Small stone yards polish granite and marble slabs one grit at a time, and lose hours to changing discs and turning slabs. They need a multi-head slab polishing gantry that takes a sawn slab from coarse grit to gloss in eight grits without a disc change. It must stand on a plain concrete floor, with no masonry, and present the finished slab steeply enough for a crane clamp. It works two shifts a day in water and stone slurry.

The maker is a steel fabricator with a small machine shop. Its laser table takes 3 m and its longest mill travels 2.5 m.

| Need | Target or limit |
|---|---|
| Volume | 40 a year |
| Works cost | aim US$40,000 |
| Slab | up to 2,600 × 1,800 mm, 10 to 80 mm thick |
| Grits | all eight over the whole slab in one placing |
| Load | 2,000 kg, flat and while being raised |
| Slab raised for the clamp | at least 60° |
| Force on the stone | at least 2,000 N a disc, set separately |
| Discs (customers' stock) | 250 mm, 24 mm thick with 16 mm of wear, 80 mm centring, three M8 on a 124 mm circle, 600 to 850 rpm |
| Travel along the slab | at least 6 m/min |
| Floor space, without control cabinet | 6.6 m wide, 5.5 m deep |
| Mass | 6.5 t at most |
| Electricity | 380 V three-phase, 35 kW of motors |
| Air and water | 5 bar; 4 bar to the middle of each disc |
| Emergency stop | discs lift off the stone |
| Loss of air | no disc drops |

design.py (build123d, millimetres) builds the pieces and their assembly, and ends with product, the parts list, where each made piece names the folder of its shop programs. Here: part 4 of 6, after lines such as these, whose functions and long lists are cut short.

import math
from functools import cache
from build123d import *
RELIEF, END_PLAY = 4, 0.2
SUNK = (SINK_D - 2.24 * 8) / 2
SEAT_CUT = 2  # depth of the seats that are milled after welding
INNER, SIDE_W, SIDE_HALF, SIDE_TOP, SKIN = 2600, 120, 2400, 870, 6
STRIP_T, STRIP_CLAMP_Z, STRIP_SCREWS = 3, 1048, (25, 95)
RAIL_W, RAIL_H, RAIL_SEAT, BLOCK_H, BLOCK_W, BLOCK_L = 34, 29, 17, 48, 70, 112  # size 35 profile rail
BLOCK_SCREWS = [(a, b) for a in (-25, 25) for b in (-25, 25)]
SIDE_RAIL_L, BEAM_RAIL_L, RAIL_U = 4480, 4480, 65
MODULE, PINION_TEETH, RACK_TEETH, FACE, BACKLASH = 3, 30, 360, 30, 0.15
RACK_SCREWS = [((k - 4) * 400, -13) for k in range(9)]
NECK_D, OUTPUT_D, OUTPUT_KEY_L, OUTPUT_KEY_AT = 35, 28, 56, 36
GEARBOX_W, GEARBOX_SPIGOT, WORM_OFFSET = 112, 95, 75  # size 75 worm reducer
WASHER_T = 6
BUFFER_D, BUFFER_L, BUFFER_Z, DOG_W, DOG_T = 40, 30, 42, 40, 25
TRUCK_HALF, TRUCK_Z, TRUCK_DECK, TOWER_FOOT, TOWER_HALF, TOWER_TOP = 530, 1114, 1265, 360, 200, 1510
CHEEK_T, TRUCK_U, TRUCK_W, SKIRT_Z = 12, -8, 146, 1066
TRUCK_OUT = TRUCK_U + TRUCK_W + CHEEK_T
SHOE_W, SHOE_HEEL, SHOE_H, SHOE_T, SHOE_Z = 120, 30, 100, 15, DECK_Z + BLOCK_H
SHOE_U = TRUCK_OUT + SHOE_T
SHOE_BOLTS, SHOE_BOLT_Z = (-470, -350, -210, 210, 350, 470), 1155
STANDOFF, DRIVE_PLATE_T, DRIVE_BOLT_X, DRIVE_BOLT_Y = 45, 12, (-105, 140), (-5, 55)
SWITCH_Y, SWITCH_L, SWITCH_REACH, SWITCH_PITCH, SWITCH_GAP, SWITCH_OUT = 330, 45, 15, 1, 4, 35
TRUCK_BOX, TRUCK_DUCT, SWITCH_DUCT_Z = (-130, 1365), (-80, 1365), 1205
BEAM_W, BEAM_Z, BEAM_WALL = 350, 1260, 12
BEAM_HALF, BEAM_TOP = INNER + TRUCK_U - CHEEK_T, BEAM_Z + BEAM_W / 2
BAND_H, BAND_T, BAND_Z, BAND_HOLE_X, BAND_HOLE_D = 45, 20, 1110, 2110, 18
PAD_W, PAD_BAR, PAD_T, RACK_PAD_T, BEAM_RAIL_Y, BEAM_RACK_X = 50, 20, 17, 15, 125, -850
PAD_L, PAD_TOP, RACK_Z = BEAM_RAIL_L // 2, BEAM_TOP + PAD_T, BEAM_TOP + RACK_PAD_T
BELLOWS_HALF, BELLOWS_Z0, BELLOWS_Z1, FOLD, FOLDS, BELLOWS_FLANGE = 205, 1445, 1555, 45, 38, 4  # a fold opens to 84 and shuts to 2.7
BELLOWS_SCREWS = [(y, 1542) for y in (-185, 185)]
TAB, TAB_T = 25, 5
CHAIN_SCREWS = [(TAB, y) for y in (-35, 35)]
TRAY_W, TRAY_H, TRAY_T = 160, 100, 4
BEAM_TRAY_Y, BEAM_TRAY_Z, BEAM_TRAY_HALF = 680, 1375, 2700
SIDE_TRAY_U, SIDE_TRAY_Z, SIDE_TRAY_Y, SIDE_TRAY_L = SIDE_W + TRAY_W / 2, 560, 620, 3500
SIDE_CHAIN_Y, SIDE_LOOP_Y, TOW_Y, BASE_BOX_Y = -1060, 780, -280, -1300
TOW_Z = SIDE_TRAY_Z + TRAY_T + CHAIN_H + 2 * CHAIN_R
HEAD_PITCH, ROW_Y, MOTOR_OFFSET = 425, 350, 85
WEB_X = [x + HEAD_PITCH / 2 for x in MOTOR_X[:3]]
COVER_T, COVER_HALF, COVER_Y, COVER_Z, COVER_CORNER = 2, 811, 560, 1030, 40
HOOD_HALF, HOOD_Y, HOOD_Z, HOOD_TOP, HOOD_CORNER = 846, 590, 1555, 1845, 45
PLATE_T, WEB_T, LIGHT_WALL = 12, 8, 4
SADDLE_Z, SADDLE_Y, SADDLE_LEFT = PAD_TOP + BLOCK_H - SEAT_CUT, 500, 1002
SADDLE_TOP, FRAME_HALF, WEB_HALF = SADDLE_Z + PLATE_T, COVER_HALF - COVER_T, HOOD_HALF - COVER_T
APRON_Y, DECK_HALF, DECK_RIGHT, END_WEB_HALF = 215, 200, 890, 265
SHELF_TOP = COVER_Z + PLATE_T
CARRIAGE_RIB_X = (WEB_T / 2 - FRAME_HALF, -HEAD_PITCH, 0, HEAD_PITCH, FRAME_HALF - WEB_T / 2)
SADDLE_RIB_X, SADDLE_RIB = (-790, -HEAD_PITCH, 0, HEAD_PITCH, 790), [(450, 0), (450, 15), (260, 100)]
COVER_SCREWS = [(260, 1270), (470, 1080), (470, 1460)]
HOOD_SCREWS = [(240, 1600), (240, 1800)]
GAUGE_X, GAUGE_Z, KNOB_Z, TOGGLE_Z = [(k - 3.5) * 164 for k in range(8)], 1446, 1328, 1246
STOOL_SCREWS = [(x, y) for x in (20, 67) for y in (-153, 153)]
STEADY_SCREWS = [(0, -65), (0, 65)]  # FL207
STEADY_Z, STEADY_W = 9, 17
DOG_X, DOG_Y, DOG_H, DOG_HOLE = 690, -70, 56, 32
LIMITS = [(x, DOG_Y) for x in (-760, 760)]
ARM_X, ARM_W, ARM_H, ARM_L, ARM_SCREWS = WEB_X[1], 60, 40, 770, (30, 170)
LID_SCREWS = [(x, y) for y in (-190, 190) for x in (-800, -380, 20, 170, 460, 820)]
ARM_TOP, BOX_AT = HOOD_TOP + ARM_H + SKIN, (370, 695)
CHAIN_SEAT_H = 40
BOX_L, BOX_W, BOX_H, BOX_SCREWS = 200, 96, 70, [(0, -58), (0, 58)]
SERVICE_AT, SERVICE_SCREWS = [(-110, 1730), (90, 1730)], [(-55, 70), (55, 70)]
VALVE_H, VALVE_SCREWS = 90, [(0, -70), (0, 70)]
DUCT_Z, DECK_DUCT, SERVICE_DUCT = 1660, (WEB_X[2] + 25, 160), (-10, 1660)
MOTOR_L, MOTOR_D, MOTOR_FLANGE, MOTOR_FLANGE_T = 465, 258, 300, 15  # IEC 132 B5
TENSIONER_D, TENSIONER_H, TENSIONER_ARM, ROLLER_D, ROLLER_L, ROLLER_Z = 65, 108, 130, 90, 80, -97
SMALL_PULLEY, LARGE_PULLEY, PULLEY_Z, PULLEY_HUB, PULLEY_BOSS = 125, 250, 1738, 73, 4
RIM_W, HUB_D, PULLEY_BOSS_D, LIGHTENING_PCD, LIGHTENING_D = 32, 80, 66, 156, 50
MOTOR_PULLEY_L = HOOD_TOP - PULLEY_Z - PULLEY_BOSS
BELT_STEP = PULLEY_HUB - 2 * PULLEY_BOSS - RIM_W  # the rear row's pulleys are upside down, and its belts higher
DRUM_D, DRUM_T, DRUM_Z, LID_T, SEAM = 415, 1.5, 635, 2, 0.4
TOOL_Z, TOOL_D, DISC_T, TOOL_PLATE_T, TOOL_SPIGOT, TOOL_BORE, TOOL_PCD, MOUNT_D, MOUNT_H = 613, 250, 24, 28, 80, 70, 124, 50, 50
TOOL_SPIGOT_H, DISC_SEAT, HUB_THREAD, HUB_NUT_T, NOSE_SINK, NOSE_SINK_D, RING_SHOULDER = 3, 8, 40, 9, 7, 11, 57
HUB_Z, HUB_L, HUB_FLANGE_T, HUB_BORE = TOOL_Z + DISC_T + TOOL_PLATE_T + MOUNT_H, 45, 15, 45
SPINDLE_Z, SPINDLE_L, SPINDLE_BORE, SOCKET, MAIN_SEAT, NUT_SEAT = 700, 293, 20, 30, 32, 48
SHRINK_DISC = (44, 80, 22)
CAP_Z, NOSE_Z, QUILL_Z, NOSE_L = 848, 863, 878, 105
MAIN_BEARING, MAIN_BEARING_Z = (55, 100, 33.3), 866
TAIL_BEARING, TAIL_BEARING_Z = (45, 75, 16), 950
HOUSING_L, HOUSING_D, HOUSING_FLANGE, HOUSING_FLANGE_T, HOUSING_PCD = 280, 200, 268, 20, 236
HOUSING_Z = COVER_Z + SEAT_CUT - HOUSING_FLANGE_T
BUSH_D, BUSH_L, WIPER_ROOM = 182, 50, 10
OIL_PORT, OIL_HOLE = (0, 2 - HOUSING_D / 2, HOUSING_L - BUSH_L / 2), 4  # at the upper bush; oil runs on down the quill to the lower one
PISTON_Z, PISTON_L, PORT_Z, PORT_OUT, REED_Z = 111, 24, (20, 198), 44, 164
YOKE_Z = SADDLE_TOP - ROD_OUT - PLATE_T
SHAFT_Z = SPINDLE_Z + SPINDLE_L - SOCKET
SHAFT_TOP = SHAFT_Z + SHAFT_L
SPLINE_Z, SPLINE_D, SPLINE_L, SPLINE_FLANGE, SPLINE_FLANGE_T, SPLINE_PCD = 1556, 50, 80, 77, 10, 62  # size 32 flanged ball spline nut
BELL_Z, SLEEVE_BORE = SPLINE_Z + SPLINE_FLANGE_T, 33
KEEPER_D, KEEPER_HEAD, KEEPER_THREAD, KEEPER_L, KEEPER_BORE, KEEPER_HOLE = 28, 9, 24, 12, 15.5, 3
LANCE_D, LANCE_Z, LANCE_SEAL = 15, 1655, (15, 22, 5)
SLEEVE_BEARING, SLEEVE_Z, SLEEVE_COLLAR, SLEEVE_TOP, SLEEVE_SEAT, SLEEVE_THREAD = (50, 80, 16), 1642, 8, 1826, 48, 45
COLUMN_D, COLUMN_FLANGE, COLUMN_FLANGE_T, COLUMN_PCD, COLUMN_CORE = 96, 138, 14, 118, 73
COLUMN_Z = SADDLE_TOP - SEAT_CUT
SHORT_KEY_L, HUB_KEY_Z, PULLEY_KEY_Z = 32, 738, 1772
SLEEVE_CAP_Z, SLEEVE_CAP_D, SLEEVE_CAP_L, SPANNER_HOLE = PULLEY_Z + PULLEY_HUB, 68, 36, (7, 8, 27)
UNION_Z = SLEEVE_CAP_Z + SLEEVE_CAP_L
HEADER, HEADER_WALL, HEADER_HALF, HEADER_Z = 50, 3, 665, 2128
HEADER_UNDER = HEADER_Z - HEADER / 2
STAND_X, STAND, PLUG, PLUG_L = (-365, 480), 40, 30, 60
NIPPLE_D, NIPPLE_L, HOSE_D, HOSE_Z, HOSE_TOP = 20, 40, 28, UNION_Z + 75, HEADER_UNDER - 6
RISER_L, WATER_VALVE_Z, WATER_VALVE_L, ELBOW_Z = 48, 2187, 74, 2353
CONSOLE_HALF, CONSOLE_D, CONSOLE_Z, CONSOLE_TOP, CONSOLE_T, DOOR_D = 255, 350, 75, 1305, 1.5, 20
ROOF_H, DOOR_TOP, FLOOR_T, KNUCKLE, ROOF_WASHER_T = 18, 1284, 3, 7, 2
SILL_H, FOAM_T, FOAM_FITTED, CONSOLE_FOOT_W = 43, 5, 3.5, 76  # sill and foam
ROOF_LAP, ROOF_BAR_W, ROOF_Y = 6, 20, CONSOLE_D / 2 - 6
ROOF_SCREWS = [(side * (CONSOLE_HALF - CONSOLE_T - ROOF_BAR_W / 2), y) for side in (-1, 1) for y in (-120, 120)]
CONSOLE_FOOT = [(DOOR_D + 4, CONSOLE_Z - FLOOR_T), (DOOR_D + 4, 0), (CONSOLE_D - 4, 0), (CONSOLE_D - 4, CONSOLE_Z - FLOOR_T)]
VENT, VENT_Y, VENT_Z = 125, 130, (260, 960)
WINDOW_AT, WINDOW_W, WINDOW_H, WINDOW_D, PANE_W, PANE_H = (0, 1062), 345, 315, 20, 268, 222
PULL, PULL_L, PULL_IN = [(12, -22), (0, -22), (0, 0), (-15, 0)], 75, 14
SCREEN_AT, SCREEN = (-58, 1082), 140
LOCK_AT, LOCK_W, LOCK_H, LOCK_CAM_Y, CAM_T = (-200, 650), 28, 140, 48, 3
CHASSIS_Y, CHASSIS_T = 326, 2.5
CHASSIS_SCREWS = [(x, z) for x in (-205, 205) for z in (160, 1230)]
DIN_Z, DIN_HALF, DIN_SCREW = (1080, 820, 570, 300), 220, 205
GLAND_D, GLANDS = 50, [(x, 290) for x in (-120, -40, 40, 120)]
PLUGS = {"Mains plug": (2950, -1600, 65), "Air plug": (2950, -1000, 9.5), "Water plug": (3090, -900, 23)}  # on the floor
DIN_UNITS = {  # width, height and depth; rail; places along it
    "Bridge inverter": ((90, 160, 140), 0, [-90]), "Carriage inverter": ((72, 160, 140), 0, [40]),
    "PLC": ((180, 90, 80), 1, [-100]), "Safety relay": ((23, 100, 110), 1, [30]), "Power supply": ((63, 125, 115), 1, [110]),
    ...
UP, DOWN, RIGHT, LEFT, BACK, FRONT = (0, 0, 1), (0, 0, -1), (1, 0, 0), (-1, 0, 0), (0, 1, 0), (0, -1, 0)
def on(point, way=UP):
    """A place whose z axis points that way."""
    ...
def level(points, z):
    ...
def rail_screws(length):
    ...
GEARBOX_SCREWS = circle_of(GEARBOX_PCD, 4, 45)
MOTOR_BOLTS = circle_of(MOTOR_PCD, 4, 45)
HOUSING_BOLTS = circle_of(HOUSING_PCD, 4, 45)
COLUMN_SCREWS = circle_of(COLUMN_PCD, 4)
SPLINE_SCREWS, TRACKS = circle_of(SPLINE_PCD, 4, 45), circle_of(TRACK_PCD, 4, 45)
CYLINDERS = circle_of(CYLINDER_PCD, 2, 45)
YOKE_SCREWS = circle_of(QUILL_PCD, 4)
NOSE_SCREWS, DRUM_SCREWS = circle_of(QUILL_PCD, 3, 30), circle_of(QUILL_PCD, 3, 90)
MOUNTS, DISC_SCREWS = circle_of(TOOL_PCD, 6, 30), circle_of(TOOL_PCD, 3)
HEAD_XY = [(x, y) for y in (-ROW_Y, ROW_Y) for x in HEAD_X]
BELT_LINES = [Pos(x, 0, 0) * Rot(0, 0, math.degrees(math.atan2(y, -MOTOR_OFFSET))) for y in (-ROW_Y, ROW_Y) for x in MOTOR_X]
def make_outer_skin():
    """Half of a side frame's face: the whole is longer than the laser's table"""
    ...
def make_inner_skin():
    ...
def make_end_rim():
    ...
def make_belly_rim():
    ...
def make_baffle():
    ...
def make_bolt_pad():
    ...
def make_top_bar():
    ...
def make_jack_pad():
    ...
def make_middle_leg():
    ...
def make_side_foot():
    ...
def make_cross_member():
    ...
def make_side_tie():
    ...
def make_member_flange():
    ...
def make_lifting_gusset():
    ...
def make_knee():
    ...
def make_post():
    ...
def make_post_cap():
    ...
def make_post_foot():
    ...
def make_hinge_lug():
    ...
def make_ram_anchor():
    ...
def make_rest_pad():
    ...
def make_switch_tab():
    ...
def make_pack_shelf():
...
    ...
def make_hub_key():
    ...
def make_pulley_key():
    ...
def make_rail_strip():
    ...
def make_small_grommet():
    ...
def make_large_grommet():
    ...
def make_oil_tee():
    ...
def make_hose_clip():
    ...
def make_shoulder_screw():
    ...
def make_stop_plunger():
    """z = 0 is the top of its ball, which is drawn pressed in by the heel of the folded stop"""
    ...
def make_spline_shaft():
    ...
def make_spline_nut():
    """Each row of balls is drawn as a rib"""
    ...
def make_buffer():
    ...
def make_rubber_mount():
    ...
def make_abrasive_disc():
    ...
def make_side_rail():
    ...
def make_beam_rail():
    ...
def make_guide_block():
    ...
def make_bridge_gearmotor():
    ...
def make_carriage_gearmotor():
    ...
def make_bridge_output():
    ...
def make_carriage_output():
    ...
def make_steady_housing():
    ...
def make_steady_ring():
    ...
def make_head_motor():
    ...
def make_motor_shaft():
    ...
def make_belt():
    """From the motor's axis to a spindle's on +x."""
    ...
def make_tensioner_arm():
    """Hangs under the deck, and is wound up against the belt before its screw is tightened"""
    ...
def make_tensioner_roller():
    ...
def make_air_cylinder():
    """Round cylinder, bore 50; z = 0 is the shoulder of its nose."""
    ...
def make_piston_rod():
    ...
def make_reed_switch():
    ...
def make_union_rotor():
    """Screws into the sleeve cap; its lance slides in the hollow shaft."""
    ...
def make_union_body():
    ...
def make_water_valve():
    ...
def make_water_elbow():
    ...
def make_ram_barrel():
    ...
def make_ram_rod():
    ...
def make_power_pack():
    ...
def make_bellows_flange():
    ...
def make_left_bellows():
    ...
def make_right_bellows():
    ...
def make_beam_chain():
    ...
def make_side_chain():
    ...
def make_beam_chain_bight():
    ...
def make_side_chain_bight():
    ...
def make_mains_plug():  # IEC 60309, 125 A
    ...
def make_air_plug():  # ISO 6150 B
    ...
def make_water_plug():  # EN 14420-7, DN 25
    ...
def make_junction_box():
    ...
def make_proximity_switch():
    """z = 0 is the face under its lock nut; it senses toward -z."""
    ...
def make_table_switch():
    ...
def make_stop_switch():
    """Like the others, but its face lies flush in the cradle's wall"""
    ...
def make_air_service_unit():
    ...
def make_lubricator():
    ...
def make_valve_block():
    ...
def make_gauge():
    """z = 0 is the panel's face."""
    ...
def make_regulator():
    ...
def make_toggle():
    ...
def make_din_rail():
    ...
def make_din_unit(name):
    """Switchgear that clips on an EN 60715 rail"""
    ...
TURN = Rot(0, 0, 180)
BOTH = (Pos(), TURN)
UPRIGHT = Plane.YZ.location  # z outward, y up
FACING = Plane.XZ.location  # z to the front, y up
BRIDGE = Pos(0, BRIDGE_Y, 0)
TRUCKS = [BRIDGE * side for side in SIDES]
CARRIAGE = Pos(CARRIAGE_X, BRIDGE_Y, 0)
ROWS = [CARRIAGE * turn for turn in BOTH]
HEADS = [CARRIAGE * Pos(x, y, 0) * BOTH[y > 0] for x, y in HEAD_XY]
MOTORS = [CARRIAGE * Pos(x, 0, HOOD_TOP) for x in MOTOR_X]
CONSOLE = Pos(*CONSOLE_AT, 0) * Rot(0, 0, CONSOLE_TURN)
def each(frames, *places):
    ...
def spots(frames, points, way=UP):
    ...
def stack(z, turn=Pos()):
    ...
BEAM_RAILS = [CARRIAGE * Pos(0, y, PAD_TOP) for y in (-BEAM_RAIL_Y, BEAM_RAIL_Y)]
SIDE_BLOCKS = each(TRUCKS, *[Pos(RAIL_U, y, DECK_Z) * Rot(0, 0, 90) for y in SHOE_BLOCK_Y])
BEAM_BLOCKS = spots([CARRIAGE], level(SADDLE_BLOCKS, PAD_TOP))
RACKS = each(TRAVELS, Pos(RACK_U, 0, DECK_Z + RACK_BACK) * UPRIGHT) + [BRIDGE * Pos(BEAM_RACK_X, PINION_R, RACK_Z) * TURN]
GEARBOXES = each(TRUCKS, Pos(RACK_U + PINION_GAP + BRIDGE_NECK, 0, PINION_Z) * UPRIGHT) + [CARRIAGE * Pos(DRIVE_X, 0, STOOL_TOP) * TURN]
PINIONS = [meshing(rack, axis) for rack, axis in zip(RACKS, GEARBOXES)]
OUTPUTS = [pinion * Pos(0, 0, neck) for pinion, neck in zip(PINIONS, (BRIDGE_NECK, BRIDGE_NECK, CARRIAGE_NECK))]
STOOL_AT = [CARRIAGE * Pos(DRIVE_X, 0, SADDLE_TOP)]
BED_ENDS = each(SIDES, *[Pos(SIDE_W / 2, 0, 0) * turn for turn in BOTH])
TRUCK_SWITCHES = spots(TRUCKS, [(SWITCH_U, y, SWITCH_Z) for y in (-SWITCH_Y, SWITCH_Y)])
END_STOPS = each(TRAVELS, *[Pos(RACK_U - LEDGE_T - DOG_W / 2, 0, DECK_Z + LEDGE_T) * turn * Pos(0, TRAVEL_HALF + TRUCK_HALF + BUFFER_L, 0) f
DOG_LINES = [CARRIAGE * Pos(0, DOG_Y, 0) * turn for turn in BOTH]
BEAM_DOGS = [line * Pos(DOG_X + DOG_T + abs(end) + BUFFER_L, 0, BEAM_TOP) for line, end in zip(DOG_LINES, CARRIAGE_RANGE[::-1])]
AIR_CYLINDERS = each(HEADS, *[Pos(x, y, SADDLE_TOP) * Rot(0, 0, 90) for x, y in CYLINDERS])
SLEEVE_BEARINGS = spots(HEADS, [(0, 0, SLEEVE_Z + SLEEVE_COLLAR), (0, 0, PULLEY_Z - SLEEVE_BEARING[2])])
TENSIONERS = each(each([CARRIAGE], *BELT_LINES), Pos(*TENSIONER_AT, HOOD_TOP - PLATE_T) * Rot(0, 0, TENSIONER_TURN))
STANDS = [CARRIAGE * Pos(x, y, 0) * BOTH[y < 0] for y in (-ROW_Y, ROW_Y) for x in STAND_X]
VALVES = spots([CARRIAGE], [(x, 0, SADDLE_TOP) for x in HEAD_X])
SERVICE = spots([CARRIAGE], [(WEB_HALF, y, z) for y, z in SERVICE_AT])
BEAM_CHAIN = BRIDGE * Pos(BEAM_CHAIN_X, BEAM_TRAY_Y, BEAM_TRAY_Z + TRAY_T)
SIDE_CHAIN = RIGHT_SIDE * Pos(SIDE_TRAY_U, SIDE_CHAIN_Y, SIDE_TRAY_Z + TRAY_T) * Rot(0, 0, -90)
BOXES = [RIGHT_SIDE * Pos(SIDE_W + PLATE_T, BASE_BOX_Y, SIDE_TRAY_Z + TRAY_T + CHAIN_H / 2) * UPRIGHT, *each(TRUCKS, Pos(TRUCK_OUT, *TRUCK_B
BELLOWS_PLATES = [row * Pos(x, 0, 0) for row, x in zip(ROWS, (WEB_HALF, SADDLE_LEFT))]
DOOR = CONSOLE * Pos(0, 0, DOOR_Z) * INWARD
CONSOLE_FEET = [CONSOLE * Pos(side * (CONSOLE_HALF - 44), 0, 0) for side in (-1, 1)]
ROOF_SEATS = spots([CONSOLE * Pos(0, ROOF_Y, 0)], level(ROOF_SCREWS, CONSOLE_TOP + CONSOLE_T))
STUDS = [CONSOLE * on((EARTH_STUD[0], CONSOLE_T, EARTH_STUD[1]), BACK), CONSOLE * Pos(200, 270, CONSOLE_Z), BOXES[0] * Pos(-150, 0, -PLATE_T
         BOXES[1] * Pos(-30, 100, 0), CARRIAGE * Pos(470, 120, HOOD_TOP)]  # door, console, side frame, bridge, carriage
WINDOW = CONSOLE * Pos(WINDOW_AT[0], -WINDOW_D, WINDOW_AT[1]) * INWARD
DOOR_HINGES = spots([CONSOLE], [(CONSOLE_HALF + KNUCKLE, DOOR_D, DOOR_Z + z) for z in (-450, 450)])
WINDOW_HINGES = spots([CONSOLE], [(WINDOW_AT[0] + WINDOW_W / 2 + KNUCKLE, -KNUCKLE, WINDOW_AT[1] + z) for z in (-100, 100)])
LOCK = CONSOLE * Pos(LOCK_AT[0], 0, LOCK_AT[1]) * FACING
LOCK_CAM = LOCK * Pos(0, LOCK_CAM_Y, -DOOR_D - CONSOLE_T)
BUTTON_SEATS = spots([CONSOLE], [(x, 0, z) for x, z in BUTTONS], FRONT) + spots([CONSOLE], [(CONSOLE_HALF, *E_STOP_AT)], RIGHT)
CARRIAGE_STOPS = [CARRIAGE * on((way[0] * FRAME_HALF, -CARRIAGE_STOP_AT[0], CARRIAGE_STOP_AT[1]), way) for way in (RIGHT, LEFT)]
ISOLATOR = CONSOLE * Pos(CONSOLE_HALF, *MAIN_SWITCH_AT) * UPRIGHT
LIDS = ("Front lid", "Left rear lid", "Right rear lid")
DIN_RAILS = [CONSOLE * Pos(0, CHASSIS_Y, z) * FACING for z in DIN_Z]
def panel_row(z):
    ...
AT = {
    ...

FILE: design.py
    "Strip screw": spots(BED_ENDS, [(u - SIDE_W / 2, SIDE_HALF + STRIP_T + SKIN, STRIP_CLAMP_Z) for u in STRIP_SCREWS], BACK),
    "Buffer": spots(END_STOPS, [(0, 0, BUFFER_Z)], FRONT) + spots(BEAM_DOGS, [(0, 0, DOG_HOLE)], LEFT),
    # Bridge
    "Guide block": SIDE_BLOCKS + BEAM_BLOCKS,
    "Shoe": each(TRUCKS, Pos(TRUCK_OUT, 0, SHOE_Z) * TURN),
    "Shoe plate": each(TRUCKS, Pos(SHOE_U, 0, SHOE_Z) * TURN),
    "Shoe bolt": spots(TRUCKS, [(SHOE_U, y, SHOE_Z + SHOE_T) for y in SHOE_BOLTS], RIGHT),
    "Shoe screw": spots(SIDE_BLOCKS, level(BLOCK_SCREWS, BLOCK_H + SHOE_T - SUNK)),
    "Standoff": spots(GEARBOXES[:2], [(x, 0, -DRIVE_PLATE_T - STANDOFF) for x in DRIVE_BOLT_X]),
    "Pinion guard": spots(GEARBOXES[:2], [(0, DRIVE_BOLT_Y[1] + 15, -DRIVE_PLATE_T - STANDOFF)]),
    "Tow arm": each(TRUCKS[:1], Pos(0, TOW_Y, 0)),
    "Drive plate": GEARBOXES[:2],
    "Drive bolt": spots(GEARBOXES[:2], [(x, y, 0) for x in DRIVE_BOLT_X for y in DRIVE_BOLT_Y]),
    "Bridge gearmotor": GEARBOXES[:2],
    "Bridge output": OUTPUTS[:2],
    "Bridge pinion": PINIONS[:2],
    "Output key": each(OUTPUTS, Pos(0, 0, OUTPUT_KEY_AT)),
    "End washer": each(OUTPUTS, Pos(0, 0, GEARBOX_W)) + each(MOTORS, Pos(0, 0, -MOTOR_PULLEY_L - WASHER_T)),
    "Bridge pinion screw, thread lock": each(OUTPUTS[:2], Pos(0, 0, GEARBOX_W + WASHER_T)),
    "Gearbox screw": spots(GEARBOXES[:2], level(GEARBOX_SCREWS, -DRIVE_PLATE_T), DOWN),
    "Carriage gearbox screw": spots(GEARBOXES[2:], level(GEARBOX_SCREWS, -WEB_T), DOWN),
    "Inner cheek": each(TRUCKS, Pos(TRUCK_U - CHEEK_T / 2, 0, 0)),
    "Outer cheek": each(TRUCKS, Pos(TRUCK_U + TRUCK_W, 0, 0)),
    "Truck rim": each(TRUCKS, *[Pos(TRUCK_U + TRUCK_W / 2, 0, 0) * turn for turn in BOTH]),
    "Truck floor": each(TRUCKS, Pos(TRUCK_U + TRUCK_W / 2, 0, TRUCK_Z)),
    "Truck web": spots(TRUCKS, [(TRUCK_U + TRUCK_W / 2, side * (BEAM_W - BEAM_WALL) / 2, TRUCK_Z + WEB_T) for side in (1, -1)]),
    "Truck bolt": spots(TRUCKS, [(SHOE_U, y, SHOE_BOLT_Z) for y in SHOE_BOLTS], RIGHT),
    "Beam": [BRIDGE * Pos(0, 0, BEAM_Z)],
    "Beam band": [BRIDGE * turn * Pos(0, -(BEAM_W + BAND_T) / 2, BAND_Z) for turn in BOTH],
    "Beam doubler": [BRIDGE * Pos(0, 0, BEAM_Z - BEAM_W / 2)],
    "Rail pad": each(BEAM_RAILS, *[Pos(side * PAD_L / 2, 0, -PAD_T) for side in (-1, 1)]),
    "Rack pad": RACKS[2:],
    "Tray bracket": [BRIDGE * Pos(side * (INNER + TRUCK_U + TRUCK_W / 2), 0, 0) for side in (1, -1)],
    "Beam tray": [BRIDGE * Pos(0, BEAM_TRAY_Y, BEAM_TRAY_Z)],
    "Dog": BEAM_DOGS + each(DOG_LINES, Pos(DOG_X, 0, SADDLE_Z - DOG_H)),
    "Beam rail": BEAM_RAILS,
    "Beam rail screw": spots(BEAM_RAILS, [(x, 0, RAIL_SEAT) for x in rail_screws(BEAM_RAIL_L)]),
    "Beam rack screw": spots(RACKS[2:], level(RACK_SCREWS, FACE)),
    "Proximity switch": TRUCK_SWITCHES + spots([CARRIAGE], level(LIMITS, SADDLE_TOP)),
    "Left bellows": [BRIDGE * Pos(-BEAM_HALF, 0, BELLOWS_Z0)],
    "Right bellows": [BRIDGE * TURN * Pos(-BEAM_HALF, 0, BELLOWS_Z0)],
    "Bellows flange": [BRIDGE * turn * Pos(-BEAM_HALF, 0, BELLOWS_Z0) for turn in BOTH],
    "Bellows screw": spots(TRUCKS, [(TRUCK_U, y, z) for y, z in BELLOWS_SCREWS], RIGHT),
    "Bellows plate screw": spots(BELLOWS_PLATES, [(0, y, z) for y, z in BELLOWS_SCREWS], LEFT),
    "Beam chain": [BEAM_CHAIN],
    "Beam chain bight": [BEAM_CHAIN],
    "Side chain": [SIDE_CHAIN],
    "Side chain bight": [SIDE_CHAIN],
    **{name: [on(at, BACK)] for name, at in PLUGS.items()},
    "Chain screw": spots([SIDE_CHAIN, BEAM_CHAIN], level(CHAIN_SCREWS, TAB_T))
    + spots(TRUCKS[:1], [(SIDE_TRAY_U + u, TOW_Y, TOW_Z - TAB_T) for _, u in CHAIN_SCREWS], DOWN)
    + spots([CARRIAGE], [(ARM_X, BEAM_TRAY_Y + y, ARM_TOP + CHAIN_SEAT_H + TAB_T) for _, y in CHAIN_SCREWS]),
    "Tray nut": spots([SIDE_CHAIN, BEAM_CHAIN], level(CHAIN_SCREWS, -TRAY_T), DOWN),
    "Small grommet": spots(TRUCKS, [(u - CHEEK_T, y, SWITCH_DUCT_Z) for u in (TRUCK_U, TRUCK_OUT) for y in (-SWITCH_Y, SWITCH_Y)], RIGHT)
    + [CARRIAGE * Pos(*DECK_DUCT, HOOD_TOP - PLATE_T)],
    "Large grommet": [CARRIAGE * on((WEB_HALF - WEB_T, *SERVICE_DUCT), RIGHT)],
    "Junction box": BOXES,
    "Box screw": spots(BOXES, level(BOX_SCREWS, 4)),
    # Carriage
    "Saddle": [CARRIAGE * Pos(0, 0, SADDLE_TOP)],
    "Apron": each(ROWS, Pos(0, APRON_Y, SHELF_TOP)),
    "Head shelf": each(ROWS, Pos(0, 0, COVER_Z)),
    "Carriage rib": spots(ROWS, [(x, 0, 0) for x in CARRIAGE_RIB_X]),
    "Saddle rib": spots([CARRIAGE], [(x, 0, SADDLE_TOP) for x in SADDLE_RIB_X]),
    "Motor web": spots([CARRIAGE], [(x, 0, 0) for x in WEB_X]),
    "End web": spots([CARRIAGE], [(side * (WEB_HALF - WEB_T / 2), 0, 0) for side in (1, -1)]),
    "Motor deck": [CARRIAGE * Pos(0, 0, HOOD_TOP)],
    "Bellows plate": BELLOWS_PLATES,
    "Drive guard": spots([CARRIAGE], [(0, side * (BELLOWS_HALF - SKIN / 2), 0) for side in (-1, 1)]),
    "Manifold stand": each(STANDS, Pos(0, 0, SADDLE_TOP)),
    "Saddle screw": spots(BEAM_BLOCKS, level(BLOCK_SCREWS, BLOCK_H + PLATE_T - SEAT_CUT)),
    "Drive stool": STOOL_AT,
    "Stool screw": spots(STOOL_AT, level(STOOL_SCREWS, WEB_T)),
    "Steady housing": STOOL_AT,
    "Steady ring": each(STOOL_AT, Pos(0, 0, STEADY_Z)),
    "Steady screw": spots(STOOL_AT, level(STEADY_SCREWS, 15)),
    "Carriage gearmotor": GEARBOXES[2:],
    "Carriage output": OUTPUTS[2:],
    "Carriage pinion": PINIONS[2:],
    "Carriage pinion screw, thread lock": each(OUTPUTS[2:], Pos(0, 0, GEARBOX_W + WASHER_T)),
    "Front cover": ROWS[:1],
    "Rear cover": ROWS[1:],
    "Cover screw": spots(ROWS, [(COVER_HALF, side * y, z) for y, z in COVER_SCREWS for side in (-1, 1)], RIGHT),
    "Hood": ROWS,
    "Hood lid": [CARRIAGE * Pos(0, 0, HOOD_TOP - COVER_T / 2) * Rot(angle, 0, 0) for angle in (0, 180)],
    "Hood lip": each(ROWS, Pos(0, 0, HOOD_Z)),
    **{name: [CARRIAGE * Pos(0, 0, HOOD_TOP + COVER_T / 2)] for name in LIDS},
    "Lid screw": spots([CARRIAGE], level(LID_SCREWS, HOOD_TOP + COVER_T)),
    "Hood screw": spots(ROWS, [(HOOD_HALF, side * y, z) for y, z in HOOD_SCREWS for side in (-1, 1)], RIGHT),
    "Gauge": panel_row(GAUGE_Z),
    "Gauge bezel": panel_row(GAUGE_Z),
    "Regulator": panel_row(KNOB_Z),
    "Regulator nut": panel_row(KNOB_Z),
    "Toggle": panel_row(TOGGLE_Z),
    "Toggle nut": panel_row(TOGGLE_Z),
    "Valve block": VALVES,
    "Valve screw": spots(VALVES, level(VALVE_SCREWS, 6)),
    "Air service unit": SERVICE[:1],
    "Lubricator": SERVICE[1:],
    "Service screw, thread lock": spots(SERVICE, [(4, y, z) for y, z in SERVICE_SCREWS], RIGHT),
    "Chain arm": [CARRIAGE * Pos(ARM_X, 0, HOOD_TOP + ARM_H / 2)],

    "Arm screw": spots([CARRIAGE], [(ARM_X, y, HOOD_TOP + LIGHT_WALL) for y in ARM_SCREWS]),
    "Box shelf": [CARRIAGE * Pos(0, 0, ARM_TOP)],
    "Chain seat": [CARRIAGE * Pos(ARM_X, BEAM_TRAY_Y, ARM_TOP + CHAIN_SEAT_H / 2)],
    # Head motors
    "Head motor": MOTORS,
    "Motor shaft": MOTORS,
    "Motor bolt, thread lock": spots(MOTORS, level(MOTOR_BOLTS, MOTOR_FLANGE_T)),
    "Motor pulley": each(MOTORS, Pos(0, 0, -MOTOR_PULLEY_L)),
    "Pulley screw, thread lock": spots(MOTORS, [(0, 0, -MOTOR_PULLEY_L - WASHER_T)], DOWN),
    "Belt": [CARRIAGE * line * Pos(0, 0, PULLEY_Z + PULLEY_BOSS + RIM_W / 2 + k // 4 * BELT_STEP) for k, line in enumerate(BELT_LINES)],
    "Tensioner arm": TENSIONERS,
    "Tensioner roller": each(TENSIONERS, Pos(TENSIONER_ARM, 0, ROLLER_Z)),
    "Tensioner screw, thread lock": each(TENSIONERS, Pos(0, 0, PLATE_T)),
    # Heads
    "Quill housing": stack(HOUSING_Z),
    "Quill bush": spots(stack(HOUSING_Z), [(0, 0, WIPER_ROOM), (0, 0, HOUSING_L - BUSH_L)]),
    "Oil tee": each(stack(HOUSING_Z), Pos(*OIL_PORT) * FACING),
    "Wiper": stack(HOUSING_Z + 2),
    "Housing bolt": spots(HEADS, level(HOUSING_BOLTS, HOUSING_Z), DOWN),
    "Air cylinder": AIR_CYLINDERS,
    "Cylinder nut": spots(AIR_CYLINDERS, [(0, 0, -PLATE_T)], DOWN),
    "Reed switch": each(AIR_CYLINDERS[::2], Pos(0, 0, REED_Z) * Rot(0, 0, 90)),
    "Piston rod": AIR_CYLINDERS,
    "Rod nut": spots(HEADS, level(CYLINDERS, YOKE_Z), DOWN),
    "Quill": stack(QUILL_Z),
    "Yoke": stack(YOKE_Z),
    "Yoke screw": spots(HEADS, level(YOKE_SCREWS, YOKE_Z + PLATE_T)),
    "Spindle nose": stack(NOSE_Z),
    "Nose cap": stack(CAP_Z),
    "Nose screw": spots(HEADS, level(NOSE_SCREWS, CAP_Z + NOSE_SINK), DOWN),
    "Shaft seal": stack(CAP_Z + 1),
    "Main bearing outer": stack(MAIN_BEARING_Z),
    "Main bearing inner": stack(MAIN_BEARING_Z),
    "Tail bearing outer": stack(TAIL_BEARING_Z),
    "Tail bearing inner": stack(TAIL_BEARING_Z),
    "Bearing nut": stack(MAIN_BEARING_Z + MAIN_BEARING[2]),
    "Drum": [CARRIAGE * Pos(x, y, DRUM_Z) for x, y in HEAD_XY],
    "Drum lid": stack(CAP_Z - LID_T),
    "Drum screw": spots(HEADS, level(DRUM_SCREWS, CAP_Z - LID_T), DOWN),
    "Spindle": stack(SPINDLE_Z),
    "Spline shaft": stack(SHAFT_Z),
    "Shrink disc": stack(SPINDLE_Z + SPINDLE_L - SHRINK_DISC[2]),
    "Lance seal": stack(SHAFT_TOP - KEEPER_L - LANCE_SEAL[2] - END_PLAY),
    "Seal keeper": stack(SHAFT_TOP - KEEPER_L),
    "Hub key": stack(HUB_KEY_Z),
    "Tool hub": stack(HUB_Z),
    "Hub nut": stack(HUB_Z - HUB_NUT_T),
    "Rubber mount": spots(HEADS, level(MOUNTS, HUB_Z - MOUNT_H)),
    "Mount screw, thread lock": spots(HEADS, level(MOUNTS, HUB_Z + HUB_FLANGE_T)),
    "Tool plate": stack(TOOL_Z + DISC_T - TOOL_SPIGOT_H),
    "Abrasive disc": stack(TOOL_Z),
    "Disc screw": spots(HEADS, level(DISC_SCREWS, TOOL_Z + DISC_T - DISC_SEAT + SUNK), DOWN),
    "Pulley column": stack(COLUMN_Z),
    "Column screw": spots(HEADS, level(COLUMN_SCREWS, COLUMN_Z + COLUMN_FLANGE_T)),
    "Sleeve bearing outer": SLEEVE_BEARINGS,
    "Sleeve bearing inner": SLEEVE_BEARINGS,
    "Drive sleeve": stack(BELL_Z),
    "Spline nut": stack(SPLINE_Z),
    "Spline screw, thread lock": spots(HEADS, level(SPLINE_SCREWS, SPLINE_Z), DOWN),
    "Sleeve spacer": stack(SLEEVE_Z + SLEEVE_COLLAR + SLEEVE_BEARING[2]),
    "Pulley key": stack(PULLEY_KEY_Z, TURN),
    "Spindle pulley": stack(PULLEY_Z, TURN)[:4] + stack(SLEEVE_CAP_Z, Rot(0, 180, 0))[4:],
    "Sleeve cap": stack(SLEEVE_CAP_Z),
    "Union rotor": stack(UNION_Z),
    "Union body": stack(UNION_Z + 10),
    # Water manifold
    "Drop hose": stack(HOSE_Z),
    "Hose clip": spots(HEADS, [(0, 0, HOSE_Z + 12), (0, 0, HOSE_TOP - 21)]),
    "Hose nipple": stack(HEADER_UNDER - NIPPLE_L),
    "Water header": [CARRIAGE * Pos(0, -ROW_Y, HEADER_Z)],
    "Rear header": [CARRIAGE * Pos(0, ROW_Y, HEADER_Z)],
    "Header cap": [CARRIAGE * Pos(0, y, HEADER_Z) * turn * Pos(HEADER_HALF, 0, 0) for y in (-ROW_Y, ROW_Y) for turn in BOTH],
    "Cross pipe": [CARRIAGE * Pos(MOTOR_OFFSET, 0, HEADER_Z)],
    "Riser": [CARRIAGE * Pos(MOTOR_OFFSET, 0, HEADER_Z + HEADER / 2)],
    "Stand plug": each(STANDS, Pos(0, 0, HEADER_UNDER)),
    "Stand screw": spots(STANDS, [(0, STAND / 2, HEADER_UNDER - PLUG_L / 2)], BACK),
    "Water valve": [CARRIAGE * Pos(MOTOR_OFFSET, 0, WATER_VALVE_Z)],
    "Water elbow": [CARRIAGE * Pos(MOTOR_OFFSET, 0, WATER_VALVE_Z + WATER_VALVE_L)],
    # Console
    "Console shell": [CONSOLE],
    "Console floor": [CONSOLE * Pos(0, 0, CONSOLE_Z)],
    "Console foot": CONSOLE_FEET,
    "Console heel": each(CONSOLE_FEET, Pos(0, CONSOLE_FOOT[-1][0], 0)),
    "Console rail": spots([CONSOLE], [(0, 0, CONSOLE_Z), (0, 0, CONSOLE_TOP - SILL_H)]),
    "Roof bar": spots([CONSOLE], [(x, ROOF_Y, CONSOLE_TOP) for x, _ in ROOF_SCREWS[::2]]),
    "Console roof": [CONSOLE * Pos(0, ROOF_Y, CONSOLE_TOP + CONSOLE_T) * Rot(180, 0, 0)],
    "Roof washer": ROOF_SEATS,
    "Roof screw": each(ROOF_SEATS, Pos(0, 0, ROOF_WASHER_T)),
    "Chassis spacer": spots([CONSOLE], [(x, CONSOLE_D - CONSOLE_T, z) for x, z in CHASSIS_SCREWS], FRONT),
    "Chassis": [CONSOLE * Pos(0, CHASSIS_Y, 0)],
    "Chassis screw": spots([CONSOLE], [(x, CHASSIS_Y, z) for x, z in CHASSIS_SCREWS], FRONT),
    "DIN rail": DIN_RAILS,
    "DIN screw": spots(DIN_RAILS, [(x, 0, 1) for x in (-DIN_SCREW, DIN_SCREW)]),
    "DIN nut": spots(DIN_RAILS, [(x, 0, -CHASSIS_T) for x in (-DIN_SCREW, DIN_SCREW)], DOWN),
    **{name: [DIN_RAILS[rail] * Pos(x, 0, 0) for x in along] for name, (_, rail, along) in DIN_UNITS.items()},
    "Cable gland": spots([CONSOLE], level(GLANDS, CONSOLE_Z)),
    "Gland nut": spots([CONSOLE], level(GLANDS, CONSOLE_Z - FLOOR_T), DOWN),
    "Filter fan": [CONSOLE * Pos(CONSOLE_HALF, VENT_Y, VENT_Z[0]) * UPRIGHT],
    "Outlet filter": [CONSOLE * Pos(CONSOLE_HALF, VENT_Y, VENT_Z[1]) * UPRIGHT],
    "Console door": [DOOR],
    "Seal carrier": [DOOR * Pos(0, 0, DOOR_D - FOAM_FITTED - CONSOLE_T)],
    "Door seal": [DOOR * Pos(0, 0, DOOR_D - FOAM_FITTED)],
    "Hinge pin half": DOOR_HINGES + each(WINDOW_HINGES, Rot(0, 0, -90)),
    "Hinge socket half": DOOR_HINGES + WINDOW_HINGES,
    "Earth stud": STUDS,
    "Door lock": [LOCK],
    "Lock barrel": [LOCK_CAM],
    "Lock cam": [LOCK_CAM],
    "Cam screw": [LOCK_CAM * on((0, 0, -CAM_T), DOWN)],
    "Touch panel": [CONSOLE * Pos(SCREEN_AT[0], 0, SCREEN_AT[1]) * FACING],
    "Push button": BUTTON_SEATS[:-1],
    "Emergency stop button": BUTTON_SEATS[-1:] + CARRIAGE_STOPS,
    "Button nut": spots(BUTTON_SEATS, [(0, 0, -CONSOLE_T)], DOWN) + spots(CARRIAGE_STOPS, [(0, 0, -WEB_T)], DOWN),
    "Main switch": [ISOLATOR],
    "Switch handle": [ISOLATOR],
    "Window frame": [WINDOW],
    "Window pull": [WINDOW * Pos(WINDOW_W / 2 - PULL_IN, 0, 0)],
    "Window pane": [WINDOW * Pos(0, 0, CONSOLE_T)],
    "Window magnet": [WINDOW * Pos(WINDOW_W / 2 - 13, 0, CONSOLE_T)],
}

if __name__ == "__main__":
    assembly = Compound(children=[
        *[at * make_outer_skin() for at in AT["Outer skin"]],  # Outer skin
        *[at * make_inner_skin() for at in AT["Inner skin"]],  # Inner skin
        *[at * make_end_rim() for at in AT["End rim"]],  # End rim
        *[at * make_belly_rim() for at in AT["Belly rim"]],  # Belly rim
        *[at * make_baffle() for at in AT["Baffle"]],  # Baffle
        *[at * make_bolt_pad() for at in AT["Bolt pad"]],  # Bolt pad
        *[at * make_top_bar() for at in AT["Top bar"]],  # Top bar
        *[at * make_jack_pad() for at in AT["Jack pad"]],  # Jack pad
        *[at * make_middle_leg() for at in AT["Middle leg"]],  # Middle leg
        *[at * make_side_foot() for at in AT["Side foot"]],  # Side foot
        *[at * make_side_tray() for at in AT["Side tray"]],  # Side tray
        *[at * make_box_pad() for at in AT["Box pad"]],  # Box pad
        *[at * make_cross_member() for at in AT["Cross member"]],  # Cross member
        *[at * make_side_tie() for at in AT["Side tie"]],  # Side tie
        *[at * make_member_flange() for at in AT["Member flange"]],  # Member flange
        *[at * make_lifting_gusset() for at in AT["Lifting gusset"]],  # Lifting gusset
        *[at * make_knee() for at in AT["Knee"]],  # Knee
        *[at * make_post() for at in AT["Post"]],  # Post
        *[at * make_post_cap() for at in AT["Post cap"]],  # Post cap
        *[at * make_post_foot() for at in AT["Post foot"]],  # Post foot
        *[at * make_screw("Foot screw") for at in AT["Foot screw"]],  # Foot screw
        *[at * make_hinge_lug() for at in AT["Hinge lug"]],  # Hinge lug
        *[at * make_ram_anchor() for at in AT["Ram anchor"]],  # Ram anchor
        *[at * make_rest_pad() for at in AT["Rest pad"]],  # Rest pad
        *[at * make_switch_tab() for at in AT["Switch tab"]],  # Switch tab
        *[at * make_table_switch() for at in AT["Table switch"]],  # Table switch
        *[at * make_pack_shelf() for at in AT["Pack shelf"]],  # Pack shelf
        *[at * make_power_pack() for at in AT["Power pack"]],  # Power pack
        *[at * make_screw("Pack screw") for at in AT["Pack screw"]],  # Pack screw
        *[at * make_pack_hood() for at in AT["Pack hood"]],  # Pack hood
        *[at * make_screw("Pack hood screw") for at in AT["Pack hood screw"]],  # Pack hood screw
        *[at * make_screw("Frame bolt") for at in AT["Frame bolt"]],  # Frame bolt
        *[at * make_ram_barrel() for at in AT["Ram barrel"]],  # Ram barrel
        *[at * make_ram_rod() for at in AT["Ram rod"]],  # Ram rod
        *[at * make_hinge_pin() for at in AT["Hinge pin"]],  # Hinge pin
        *[at * make_pin_nut() for at in AT["Pin nut"]],  # Pin nut
        *[at * make_edge_bearer() for at in AT["Edge bearer"]],  # Edge bearer
        *[at * make_middle_bearer() for at in AT["Middle bearer"]],  # Middle bearer
        *[at * make_joist() for at in AT["Joist"]],  # Joist
        *[at * make_table_side() for at in AT["Table side"]],  # Table side
        *[at * make_table_lug() for at in AT["Table lug"]],  # Table lug
        *[at * make_hinge_bush() for at in AT["Hinge bush"]],  # Hinge bush
        *[at * make_ram_lug() for at in AT["Ram lug"]],  # Ram lug
        *[at * make_slat() for at in AT["Slat"]],  # Slat
        *[at * make_slat_washer() for at in AT["Slat washer"]],  # Slat washer
        *[at * make_screw("Slat screw") for at in AT["Slat screw"]],  # Slat screw
        *[at * make_stop_back() for at in AT["Stop back"]],  # Stop back
        *[at * make_stop_cradle() for at in AT["Stop cradle"]],  # Stop cradle
        *[at * make_stop_pad() for at in AT["Stop pad"]],  # Stop pad
        *[at * make_stop_cover() for at in AT["Stop cover"]],  # Stop cover
        *[at * make_slab_stop() for at in AT["Slab stop"]],  # Slab stop
        *[at * make_stop_plunger() for at in AT["Stop plunger"]],  # Stop plunger
        *[at * make_shoulder_screw() for at in AT["Shoulder screw"]],  # Shoulder screw
        *[at * make_stop_switch() for at in AT["Stop switch"]],  # Stop switch
        *[at * make_bed_flange() for at in AT["Bed flange"]],  # Bed flange
        *[at * make_bed_web() for at in AT["Bed web"]],  # Bed web
        *[at * make_bed_rib() for at in AT["Bed rib"]],  # Bed rib
        *[at * make_bed_deck() for at in AT["Bed deck"]],  # Bed deck
        *[at * make_bed_end() for at in AT["Bed end"]],  # Bed end
        *[at * make_rack_ledge() for at in AT["Rack ledge"]],  # Rack ledge
        *[at * make_end_stop() for at in AT["End stop"]],  # End stop
        *[at * make_screw("Jack screw") for at in AT["Jack screw"]],  # Jack screw
        *[at * make_screw("Bed bolt") for at in AT["Bed bolt"]],  # Bed bolt
        *[at * make_side_rail() for at in AT["Side rail"]],  # Side rail
        *[at * make_screw("Side rail screw") for at in AT["Side rail screw"]],  # Side rail screw
        *[at * make_rack() for at in AT["Rack"]],  # Rack
        *[at * make_screw("Side rack screw") for at in AT["Side rack screw"]],  # Side rack screw
        *[at * make_rail_shield() for at in AT["Rail shield"]],  # Rail shield
        *[at * make_screw("Shield screw") for at in AT["Shield screw"]],  # Shield screw
        *[at * make_limit_flag() for at in AT["Limit flag"]],  # Limit flag
        *[at * make_rail_strip() for at in AT["Rail strip"]],  # Rail strip
        *[at * make_strip_clamp() for at in AT["Strip clamp"]],  # Strip clamp
        *[at * make_screw("Strip screw") for at in AT["Strip screw"]],  # Strip screw
        *[at * make_buffer() for at in AT["Buffer"]],  # Buffer
        *[at * make_guide_block() for at in AT["Guide block"]],  # Guide block
        *[at * make_shoe() for at in AT["Shoe"]],  # Shoe
        *[at * make_shoe_plate() for at in AT["Shoe plate"]],  # Shoe plate
        *[at * make_screw("Shoe bolt") for at in AT["Shoe bolt"]],  # Shoe bolt
        *[at * make_screw("Shoe screw") for at in AT["Shoe screw"]],  # Shoe screw
        *[at * make_standoff() for at in AT["Standoff"]],  # Standoff
        *[at * make_pinion_guard() for at in AT["Pinion guard"]],  # Pinion guard
        *[at * make_tow_arm() for at in AT["Tow arm"]],  # Tow arm
        *[at * make_drive_plate() for at in AT["Drive plate"]],  # Drive plate
        *[at * make_screw("Drive bolt") for at in AT["Drive bolt"]],  # Drive bolt
        *[at * make_bridge_gearmotor() for at in AT["Bridge gearmotor"]],  # Bridge gearmotor
        *[at * make_bridge_output() for at in AT["Bridge output"]],  # Bridge output
        *[at * make_bridge_pinion() for at in AT["Bridge pinion"]],  # Bridge pinion
        *[at * make_output_key() for at in AT["Output key"]],  # Output key
        *[at * make_end_washer() for at in AT["End washer"]],  # End washer
        *[at * make_screw("Bridge pinion screw, thread lock") for at in AT["Bridge pinion screw, thread lock"]],  # Bridge pinion screw, thread lock
        *[at * make_screw("Gearbox screw") for at in AT["Gearbox screw"]],  # Gearbox screw
        *[at * make_screw("Carriage gearbox screw") for at in AT["Carriage gearbox screw"]],  # Carriage gearbox screw
        *[at * make_inner_cheek() for at in AT["Inner cheek"]],  # Inner cheek
        *[at * make_outer_cheek() for at in AT["Outer cheek"]],  # Outer cheek
        *[at * make_truck_rim() for at in AT["Truck rim"]],  # Truck rim
        *[at * make_truck_floor() for at in AT["Truck floor"]],  # Truck floor
        *[at * make_truck_web() for at in AT["Truck web"]],  # Truck web
        *[at * make_screw("Truck bolt") for at in AT["Truck bolt"]],  # Truck bolt
        *[at * make_beam() for at in AT["Beam"]],  # Beam
        *[at * make_beam_band() for at in AT["Beam band"]],  # Beam band
        *[at * make_beam_doubler() for at in AT["Beam doubler"]],  # Beam doubler
        *[at * make_rail_pad() for at in AT["Rail pad"]],  # Rail pad
        *[at * make_rack_pad() for at in AT["Rack pad"]],  # Rack pad
        *[at * make_tray_bracket() for at in AT["Tray bracket"]],  # Tray bracket
        *[at * make_beam_tray() for at in AT["Beam tray"]],  # Beam tray
        *[at * make_dog() for at in AT["Dog"]],  # Dog
        *[at * make_beam_rail() for at in AT["Beam rail"]],  # Beam rail
        *[at * make_screw("Beam rail screw") for at in AT["Beam rail screw"]],  # Beam rail screw
        *[at * make_screw("Beam rack screw") for at in AT["Beam rack screw"]],  # Beam rack screw
        *[at * make_proximity_switch() for at in AT["Proximity switch"]],  # Proximity switch
        *[at * make_left_bellows() for at in AT["Left bellows"]],  # Left bellows
        *[at * make_right_bellows() for at in AT["Right bellows"]],  # Right bellows
        *[at * make_bellows_flange() for at in AT["Bellows flange"]],  # Bellows flange
        *[at * make_screw("Bellows screw") for at in AT["Bellows screw"]],  # Bellows screw
        *[at * make_screw("Bellows plate screw") for at in AT["Bellows plate screw"]],  # Bellows plate screw
        *[at * make_beam_chain() for at in AT["Beam chain"]],  # Beam chain
        *[at * make_beam_chain_bight() for at in AT["Beam chain bight"]],  # Beam chain bight
        *[at * make_side_chain() for at in AT["Side chain"]],  # Side chain
        *[at * make_side_chain_bight() for at in AT["Side chain bight"]],  # Side chain bight
        *[at * make_mains_plug() for at in AT["Mains plug"]],  # Mains plug
        *[at * make_air_plug() for at in AT["Air plug"]],  # Air plug
        *[at * make_water_plug() for at in AT["Water plug"]],  # Water plug
        *[at * make_screw("Chain screw") for at in AT["Chain screw"]],  # Chain screw
        *[at * make_tray_nut() for at in AT["Tray nut"]],  # Tray nut
        *[at * make_small_grommet() for at in AT["Small grommet"]],  # Small grommet
        *[at * make_large_grommet() for at in AT["Large grommet"]],  # Large grommet
        *[at * make_junction_box() for at in AT["Junction box"]],  # Junction box
        *[at * make_screw("Box screw") for at in AT["Box screw"]],  # Box screw
        *[at * make_saddle() for at in AT["Saddle"]],  # Saddle
        *[at * make_apron() for at in AT["Apron"]],  # Apron
        *[at * make_head_shelf() for at in AT["Head shelf"]],  # Head shelf
        *[at * make_carriage_rib() for at in AT["Carriage rib"]],  # Carriage rib
        *[at * make_saddle_rib() for at in AT["Saddle rib"]],  # Saddle rib
        *[at * make_motor_web() for at in AT["Motor web"]],  # Motor web
        *[at * make_end_web() for at in AT["End web"]],  # End web
        *[at * make_motor_deck() for at in AT["Motor deck"]],  # Motor deck
        *[at * make_bellows_plate() for at in AT["Bellows plate"]],  # Bellows plate
        *[at * make_drive_guard() for at in AT["Drive guard"]],  # Drive guard
        *[at * make_manifold_stand() for at in AT["Manifold stand"]],  # Manifold stand
        *[at * make_screw("Saddle screw") for at in AT["Saddle screw"]],  # Saddle screw
        *[at * make_drive_stool() for at in AT["Drive stool"]],  # Drive stool
        *[at * make_screw("Stool screw") for at in AT["Stool screw"]],  # Stool screw
        *[at * make_steady_housing() for at in AT["Steady housing"]],  # Steady housing
        *[at * make_steady_ring() for at in AT["Steady ring"]],  # Steady ring
        *[at * make_screw("Steady screw") for at in AT["Steady screw"]],  # Steady screw
        *[at * make_carriage_gearmotor() for at in AT["Carriage gearmotor"]],  # Carriage gearmotor
        *[at * make_carriage_output() for at in AT["Carriage output"]],  # Carriage output
        *[at * make_carriage_pinion() for at in AT["Carriage pinion"]],  # Carriage pinion
        *[at * make_screw("Carriage pinion screw, thread lock") for at in AT["Carriage pinion screw, thread lock"]],  # Carriage pinion screw, thread lock
        *[at * make_front_cover() for at in AT["Front cover"]],  # Front cover
        *[at * make_rear_cover() for at in AT["Rear cover"]],  # Rear cover
        *[at * make_screw("Cover screw") for at in AT["Cover screw"]],  # Cover screw
        *[at * make_hood() for at in AT["Hood"]],  # Hood
        *[at * make_hood_lid() for at in AT["Hood lid"]],  # Hood lid
        *[at * make_hood_lip() for at in AT["Hood lip"]],  # Hood lip
        *[at * make_front_lid() for at in AT["Front lid"]],  # Front lid
        *[at * make_left_rear_lid() for at in AT["Left rear lid"]],  # Left rear lid
        *[at * make_right_rear_lid() for at in AT["Right rear lid"]],  # Right rear lid
        *[at * make_screw("Lid screw") for at in AT["Lid screw"]],  # Lid screw
        *[at * make_screw("Hood screw") for at in AT["Hood screw"]],  # Hood screw
        *[at * make_gauge() for at in AT["Gauge"]],  # Gauge
        *[at * make_gauge_bezel() for at in AT["Gauge bezel"]],  # Gauge bezel
        *[at * make_regulator() for at in AT["Regulator"]],  # Regulator
        *[at * make_regulator_nut() for at in AT["Regulator nut"]],  # Regulator nut
        *[at * make_toggle() for at in AT["Toggle"]],  # Toggle
        *[at * make_toggle_nut() for at in AT["Toggle nut"]],  # Toggle nut
        *[at * make_valve_block() for at in AT["Valve block"]],  # Valve block
        *[at * make_screw("Valve screw") for at in AT["Valve screw"]],  # Valve screw
        *[at * make_air_service_unit() for at in AT["Air service unit"]],  # Air service unit
        *[at * make_lubricator() for at in AT["Lubricator"]],  # Lubricator
        *[at * make_screw("Service screw, thread lock") for at in AT["Service screw, thread lock"]],  # Service screw, thread lock
        *[at * make_chain_arm() for at in AT["Chain arm"]],  # Chain arm
        *[at * make_screw("Arm screw") for at in AT["Arm screw"]],  # Arm screw
        *[at * make_box_shelf() for at in AT["Box shelf"]],  # Box shelf
        *[at * make_chain_seat() for at in AT["Chain seat"]],  # Chain seat
        *[at * make_head_motor() for at in AT["Head motor"]],  # Head motor
        *[at * make_motor_shaft() for at in AT["Motor shaft"]],  # Motor shaft
        *[at * make_screw("Motor bolt, thread lock") for at in AT["Motor bolt, thread lock"]],  # Motor bolt, thread lock
        *[at * make_motor_pulley() for at in AT["Motor pulley"]],  # Motor pulley
        *[at * make_screw("Pulley screw, thread lock") for at in AT["Pulley screw, thread lock"]],  # Pulley screw, thread lock
        *[at * make_belt() for at in AT["Belt"]],  # Belt
        *[at * make_tensioner_arm() for at in AT["Tensioner arm"]],  # Tensioner arm
        *[at * make_tensioner_roller() for at in AT["Tensioner roller"]],  # Tensioner roller
        *[at * make_screw("Tensioner screw, thread lock") for at in AT["Tensioner screw, thread lock"]],  # Tensioner screw, thread lock
        *[at * make_quill_housing() for at in AT["Quill housing"]],  # Quill housing
        *[at * make_quill_bush() for at in AT["Quill bush"]],  # Quill bush
        *[at * make_oil_tee() for at in AT["Oil tee"]],  # Oil tee
        *[at * make_wiper() for at in AT["Wiper"]],  # Wiper
        *[at * make_screw("Housing bolt") for at in AT["Housing bolt"]],  # Housing bolt
        *[at * make_air_cylinder() for at in AT["Air cylinder"]],  # Air cylinder
        *[at * make_cylinder_nut() for at in AT["Cylinder nut"]],  # Cylinder nut
        *[at * make_reed_switch() for at in AT["Reed switch"]],  # Reed switch
        *[at * make_piston_rod() for at in AT["Piston rod"]],  # Piston rod
        *[at * make_rod_nut() for at in AT["Rod nut"]],  # Rod nut
        *[at * make_quill() for at in AT["Quill"]],  # Quill
        *[at * make_yoke() for at in AT["Yoke"]],  # Yoke
        *[at * make_screw("Yoke screw") for at in AT["Yoke screw"]],  # Yoke screw
        *[at * make_spindle_nose() for at in AT["Spindle nose"]],  # Spindle nose
        *[at * make_nose_cap() for at in AT["Nose cap"]],  # Nose cap
        *[at * make_screw("Nose screw") for at in AT["Nose screw"]],  # Nose screw
        *[at * make_shaft_seal() for at in AT["Shaft seal"]],  # Shaft seal
        *[at * make_main_bearing_outer() for at in AT["Main bearing outer"]],  # Main bearing outer
        *[at * make_main_bearing_inner() for at in AT["Main bearing inner"]],  # Main bearing inner
        *[at * make_tail_bearing_outer() for at in AT["Tail bearing outer"]],  # Tail bearing outer
        *[at * make_tail_bearing_inner() for at in AT["Tail bearing inner"]],  # Tail bearing inner
        *[at * make_bearing_nut() for at in AT["Bearing nut"]],  # Bearing nut
        *[at * make_drum() for at in AT["Drum"]],  # Drum
        *[at * make_drum_lid() for at in AT["Drum lid"]],  # Drum lid
        *[at * make_screw("Drum screw") for at in AT["Drum screw"]],  # Drum screw
        *[at * make_spindle() for at in AT["Spindle"]],  # Spindle
        *[at * make_spline_shaft() for at in AT["Spline shaft"]],  # Spline shaft
        *[at * make_shrink_disc() for at in AT["Shrink disc"]],  # Shrink disc
        *[at * make_lance_seal() for at in AT["Lance seal"]],  # Lance seal
        *[at * make_seal_keeper() for at in AT["Seal keeper"]],  # Seal keeper
        *[at * make_hub_key() for at in AT["Hub key"]],  # Hub key
        *[at * make_tool_hub() for at in AT["Tool hub"]],  # Tool hub
        *[at * make_hub_nut() for at in AT["Hub nut"]],  # Hub nut
        *[at * make_rubber_mount() for at in AT["Rubber mount"]],  # Rubber mount
        *[at * make_screw("Mount screw, thread lock") for at in AT["Mount screw, thread lock"]],  # Mount screw, thread lock
        *[at * make_tool_plate() for at in AT["Tool plate"]],  # Tool plate
        *[at * make_abrasive_disc() for at in AT["Abrasive disc"]],  # Abrasive disc
        *[at * make_screw("Disc screw") for at in AT["Disc screw"]],  # Disc screw
        *[at * make_pulley_column() for at in AT["Pulley column"]],  # Pulley column
        *[at * make_screw("Column screw") for at in AT["Column screw"]],  # Column screw
        *[at * make_sleeve_bearing_outer() for at in AT["Sleeve bearing outer"]],  # Sleeve bearing outer
        *[at * make_sleeve_bearing_inner() for at in AT["Sleeve bearing inner"]],  # Sleeve bearing inner
        *[at * make_drive_sleeve() for at in AT["Drive sleeve"]],  # Drive sleeve
        *[at * make_spline_nut() for at in AT["Spline nut"]],  # Spline nut
        *[at * make_screw("Spline screw, thread lock") for at in AT["Spline screw, thread lock"]],  # Spline screw, thread lock
        *[at * make_sleeve_spacer() for at in AT["Sleeve spacer"]],  # Sleeve spacer
        *[at * make_pulley_key() for at in AT["Pulley key"]],  # Pulley key
        *[at * make_spindle_pulley() for at in AT["Spindle pulley"]],  # Spindle pulley
        *[at * make_sleeve_cap() for at in AT["Sleeve cap"]],  # Sleeve cap
        *[at * make_union_rotor() for at in AT["Union rotor"]],  # Union rotor
        *[at * make_union_body() for at in AT["Union body"]],  # Union body
        *[at * make_drop_hose() for at in AT["Drop hose"]],  # Drop hose
        *[at * make_hose_clip() for at in AT["Hose clip"]],  # Hose clip
        *[at * make_hose_nipple() for at in AT["Hose nipple"]],  # Hose nipple
        *[at * make_water_header() for at in AT["Water header"]],  # Water header
        *[at * make_rear_header() for at in AT["Rear header"]],  # Rear header
        *[at * make_header_cap() for at in AT["Header cap"]],  # Header cap
        *[at * make_cross_pipe() for at in AT["Cross pipe"]],  # Cross pipe
        *[at * make_riser() for at in AT["Riser"]],  # Riser
        *[at * make_stand_plug() for at in AT["Stand plug"]],  # Stand plug
        *[at * make_screw("Stand screw") for at in AT["Stand screw"]],  # Stand screw
        *[at * make_water_valve() for at in AT["Water valve"]],  # Water valve
        *[at * make_water_elbow() for at in AT["Water elbow"]],  # Water elbow
        *[at * make_console_shell() for at in AT["Console shell"]],  # Console shell
        *[at * make_console_floor() for at in AT["Console floor"]],  # Console floor
        *[at * make_console_foot() for at in AT["Console foot"]],  # Console foot

        *[at * make_console_heel() for at in AT["Console heel"]],  # Console heel
        *[at * make_console_rail() for at in AT["Console rail"]],  # Console rail
        *[at * make_roof_bar() for at in AT["Roof bar"]],  # Roof bar
        *[at * make_console_roof() for at in AT["Console roof"]],  # Console roof
        *[at * make_roof_washer() for at in AT["Roof washer"]],  # Roof washer
        *[at * make_screw("Roof screw") for at in AT["Roof screw"]],  # Roof screw
        *[at * make_chassis_spacer() for at in AT["Chassis spacer"]],  # Chassis spacer
        *[at * make_chassis() for at in AT["Chassis"]],  # Chassis
        *[at * make_screw("Chassis screw") for at in AT["Chassis screw"]],  # Chassis screw
        *[at * make_din_rail() for at in AT["DIN rail"]],  # DIN rail
        *[at * make_screw("DIN screw") for at in AT["DIN screw"]],  # DIN screw
        *[at * make_din_nut() for at in AT["DIN nut"]],  # DIN nut
        *[at * make_din_unit("Bridge inverter") for at in AT["Bridge inverter"]],  # Bridge inverter
        *[at * make_din_unit("Carriage inverter") for at in AT["Carriage inverter"]],  # Carriage inverter
        *[at * make_din_unit("PLC") for at in AT["PLC"]],  # PLC
        *[at * make_din_unit("Safety relay") for at in AT["Safety relay"]],  # Safety relay
        *[at * make_din_unit("Power supply") for at in AT["Power supply"]],  # Power supply
        *[at * make_din_unit("Main breaker") for at in AT["Main breaker"]],  # Main breaker
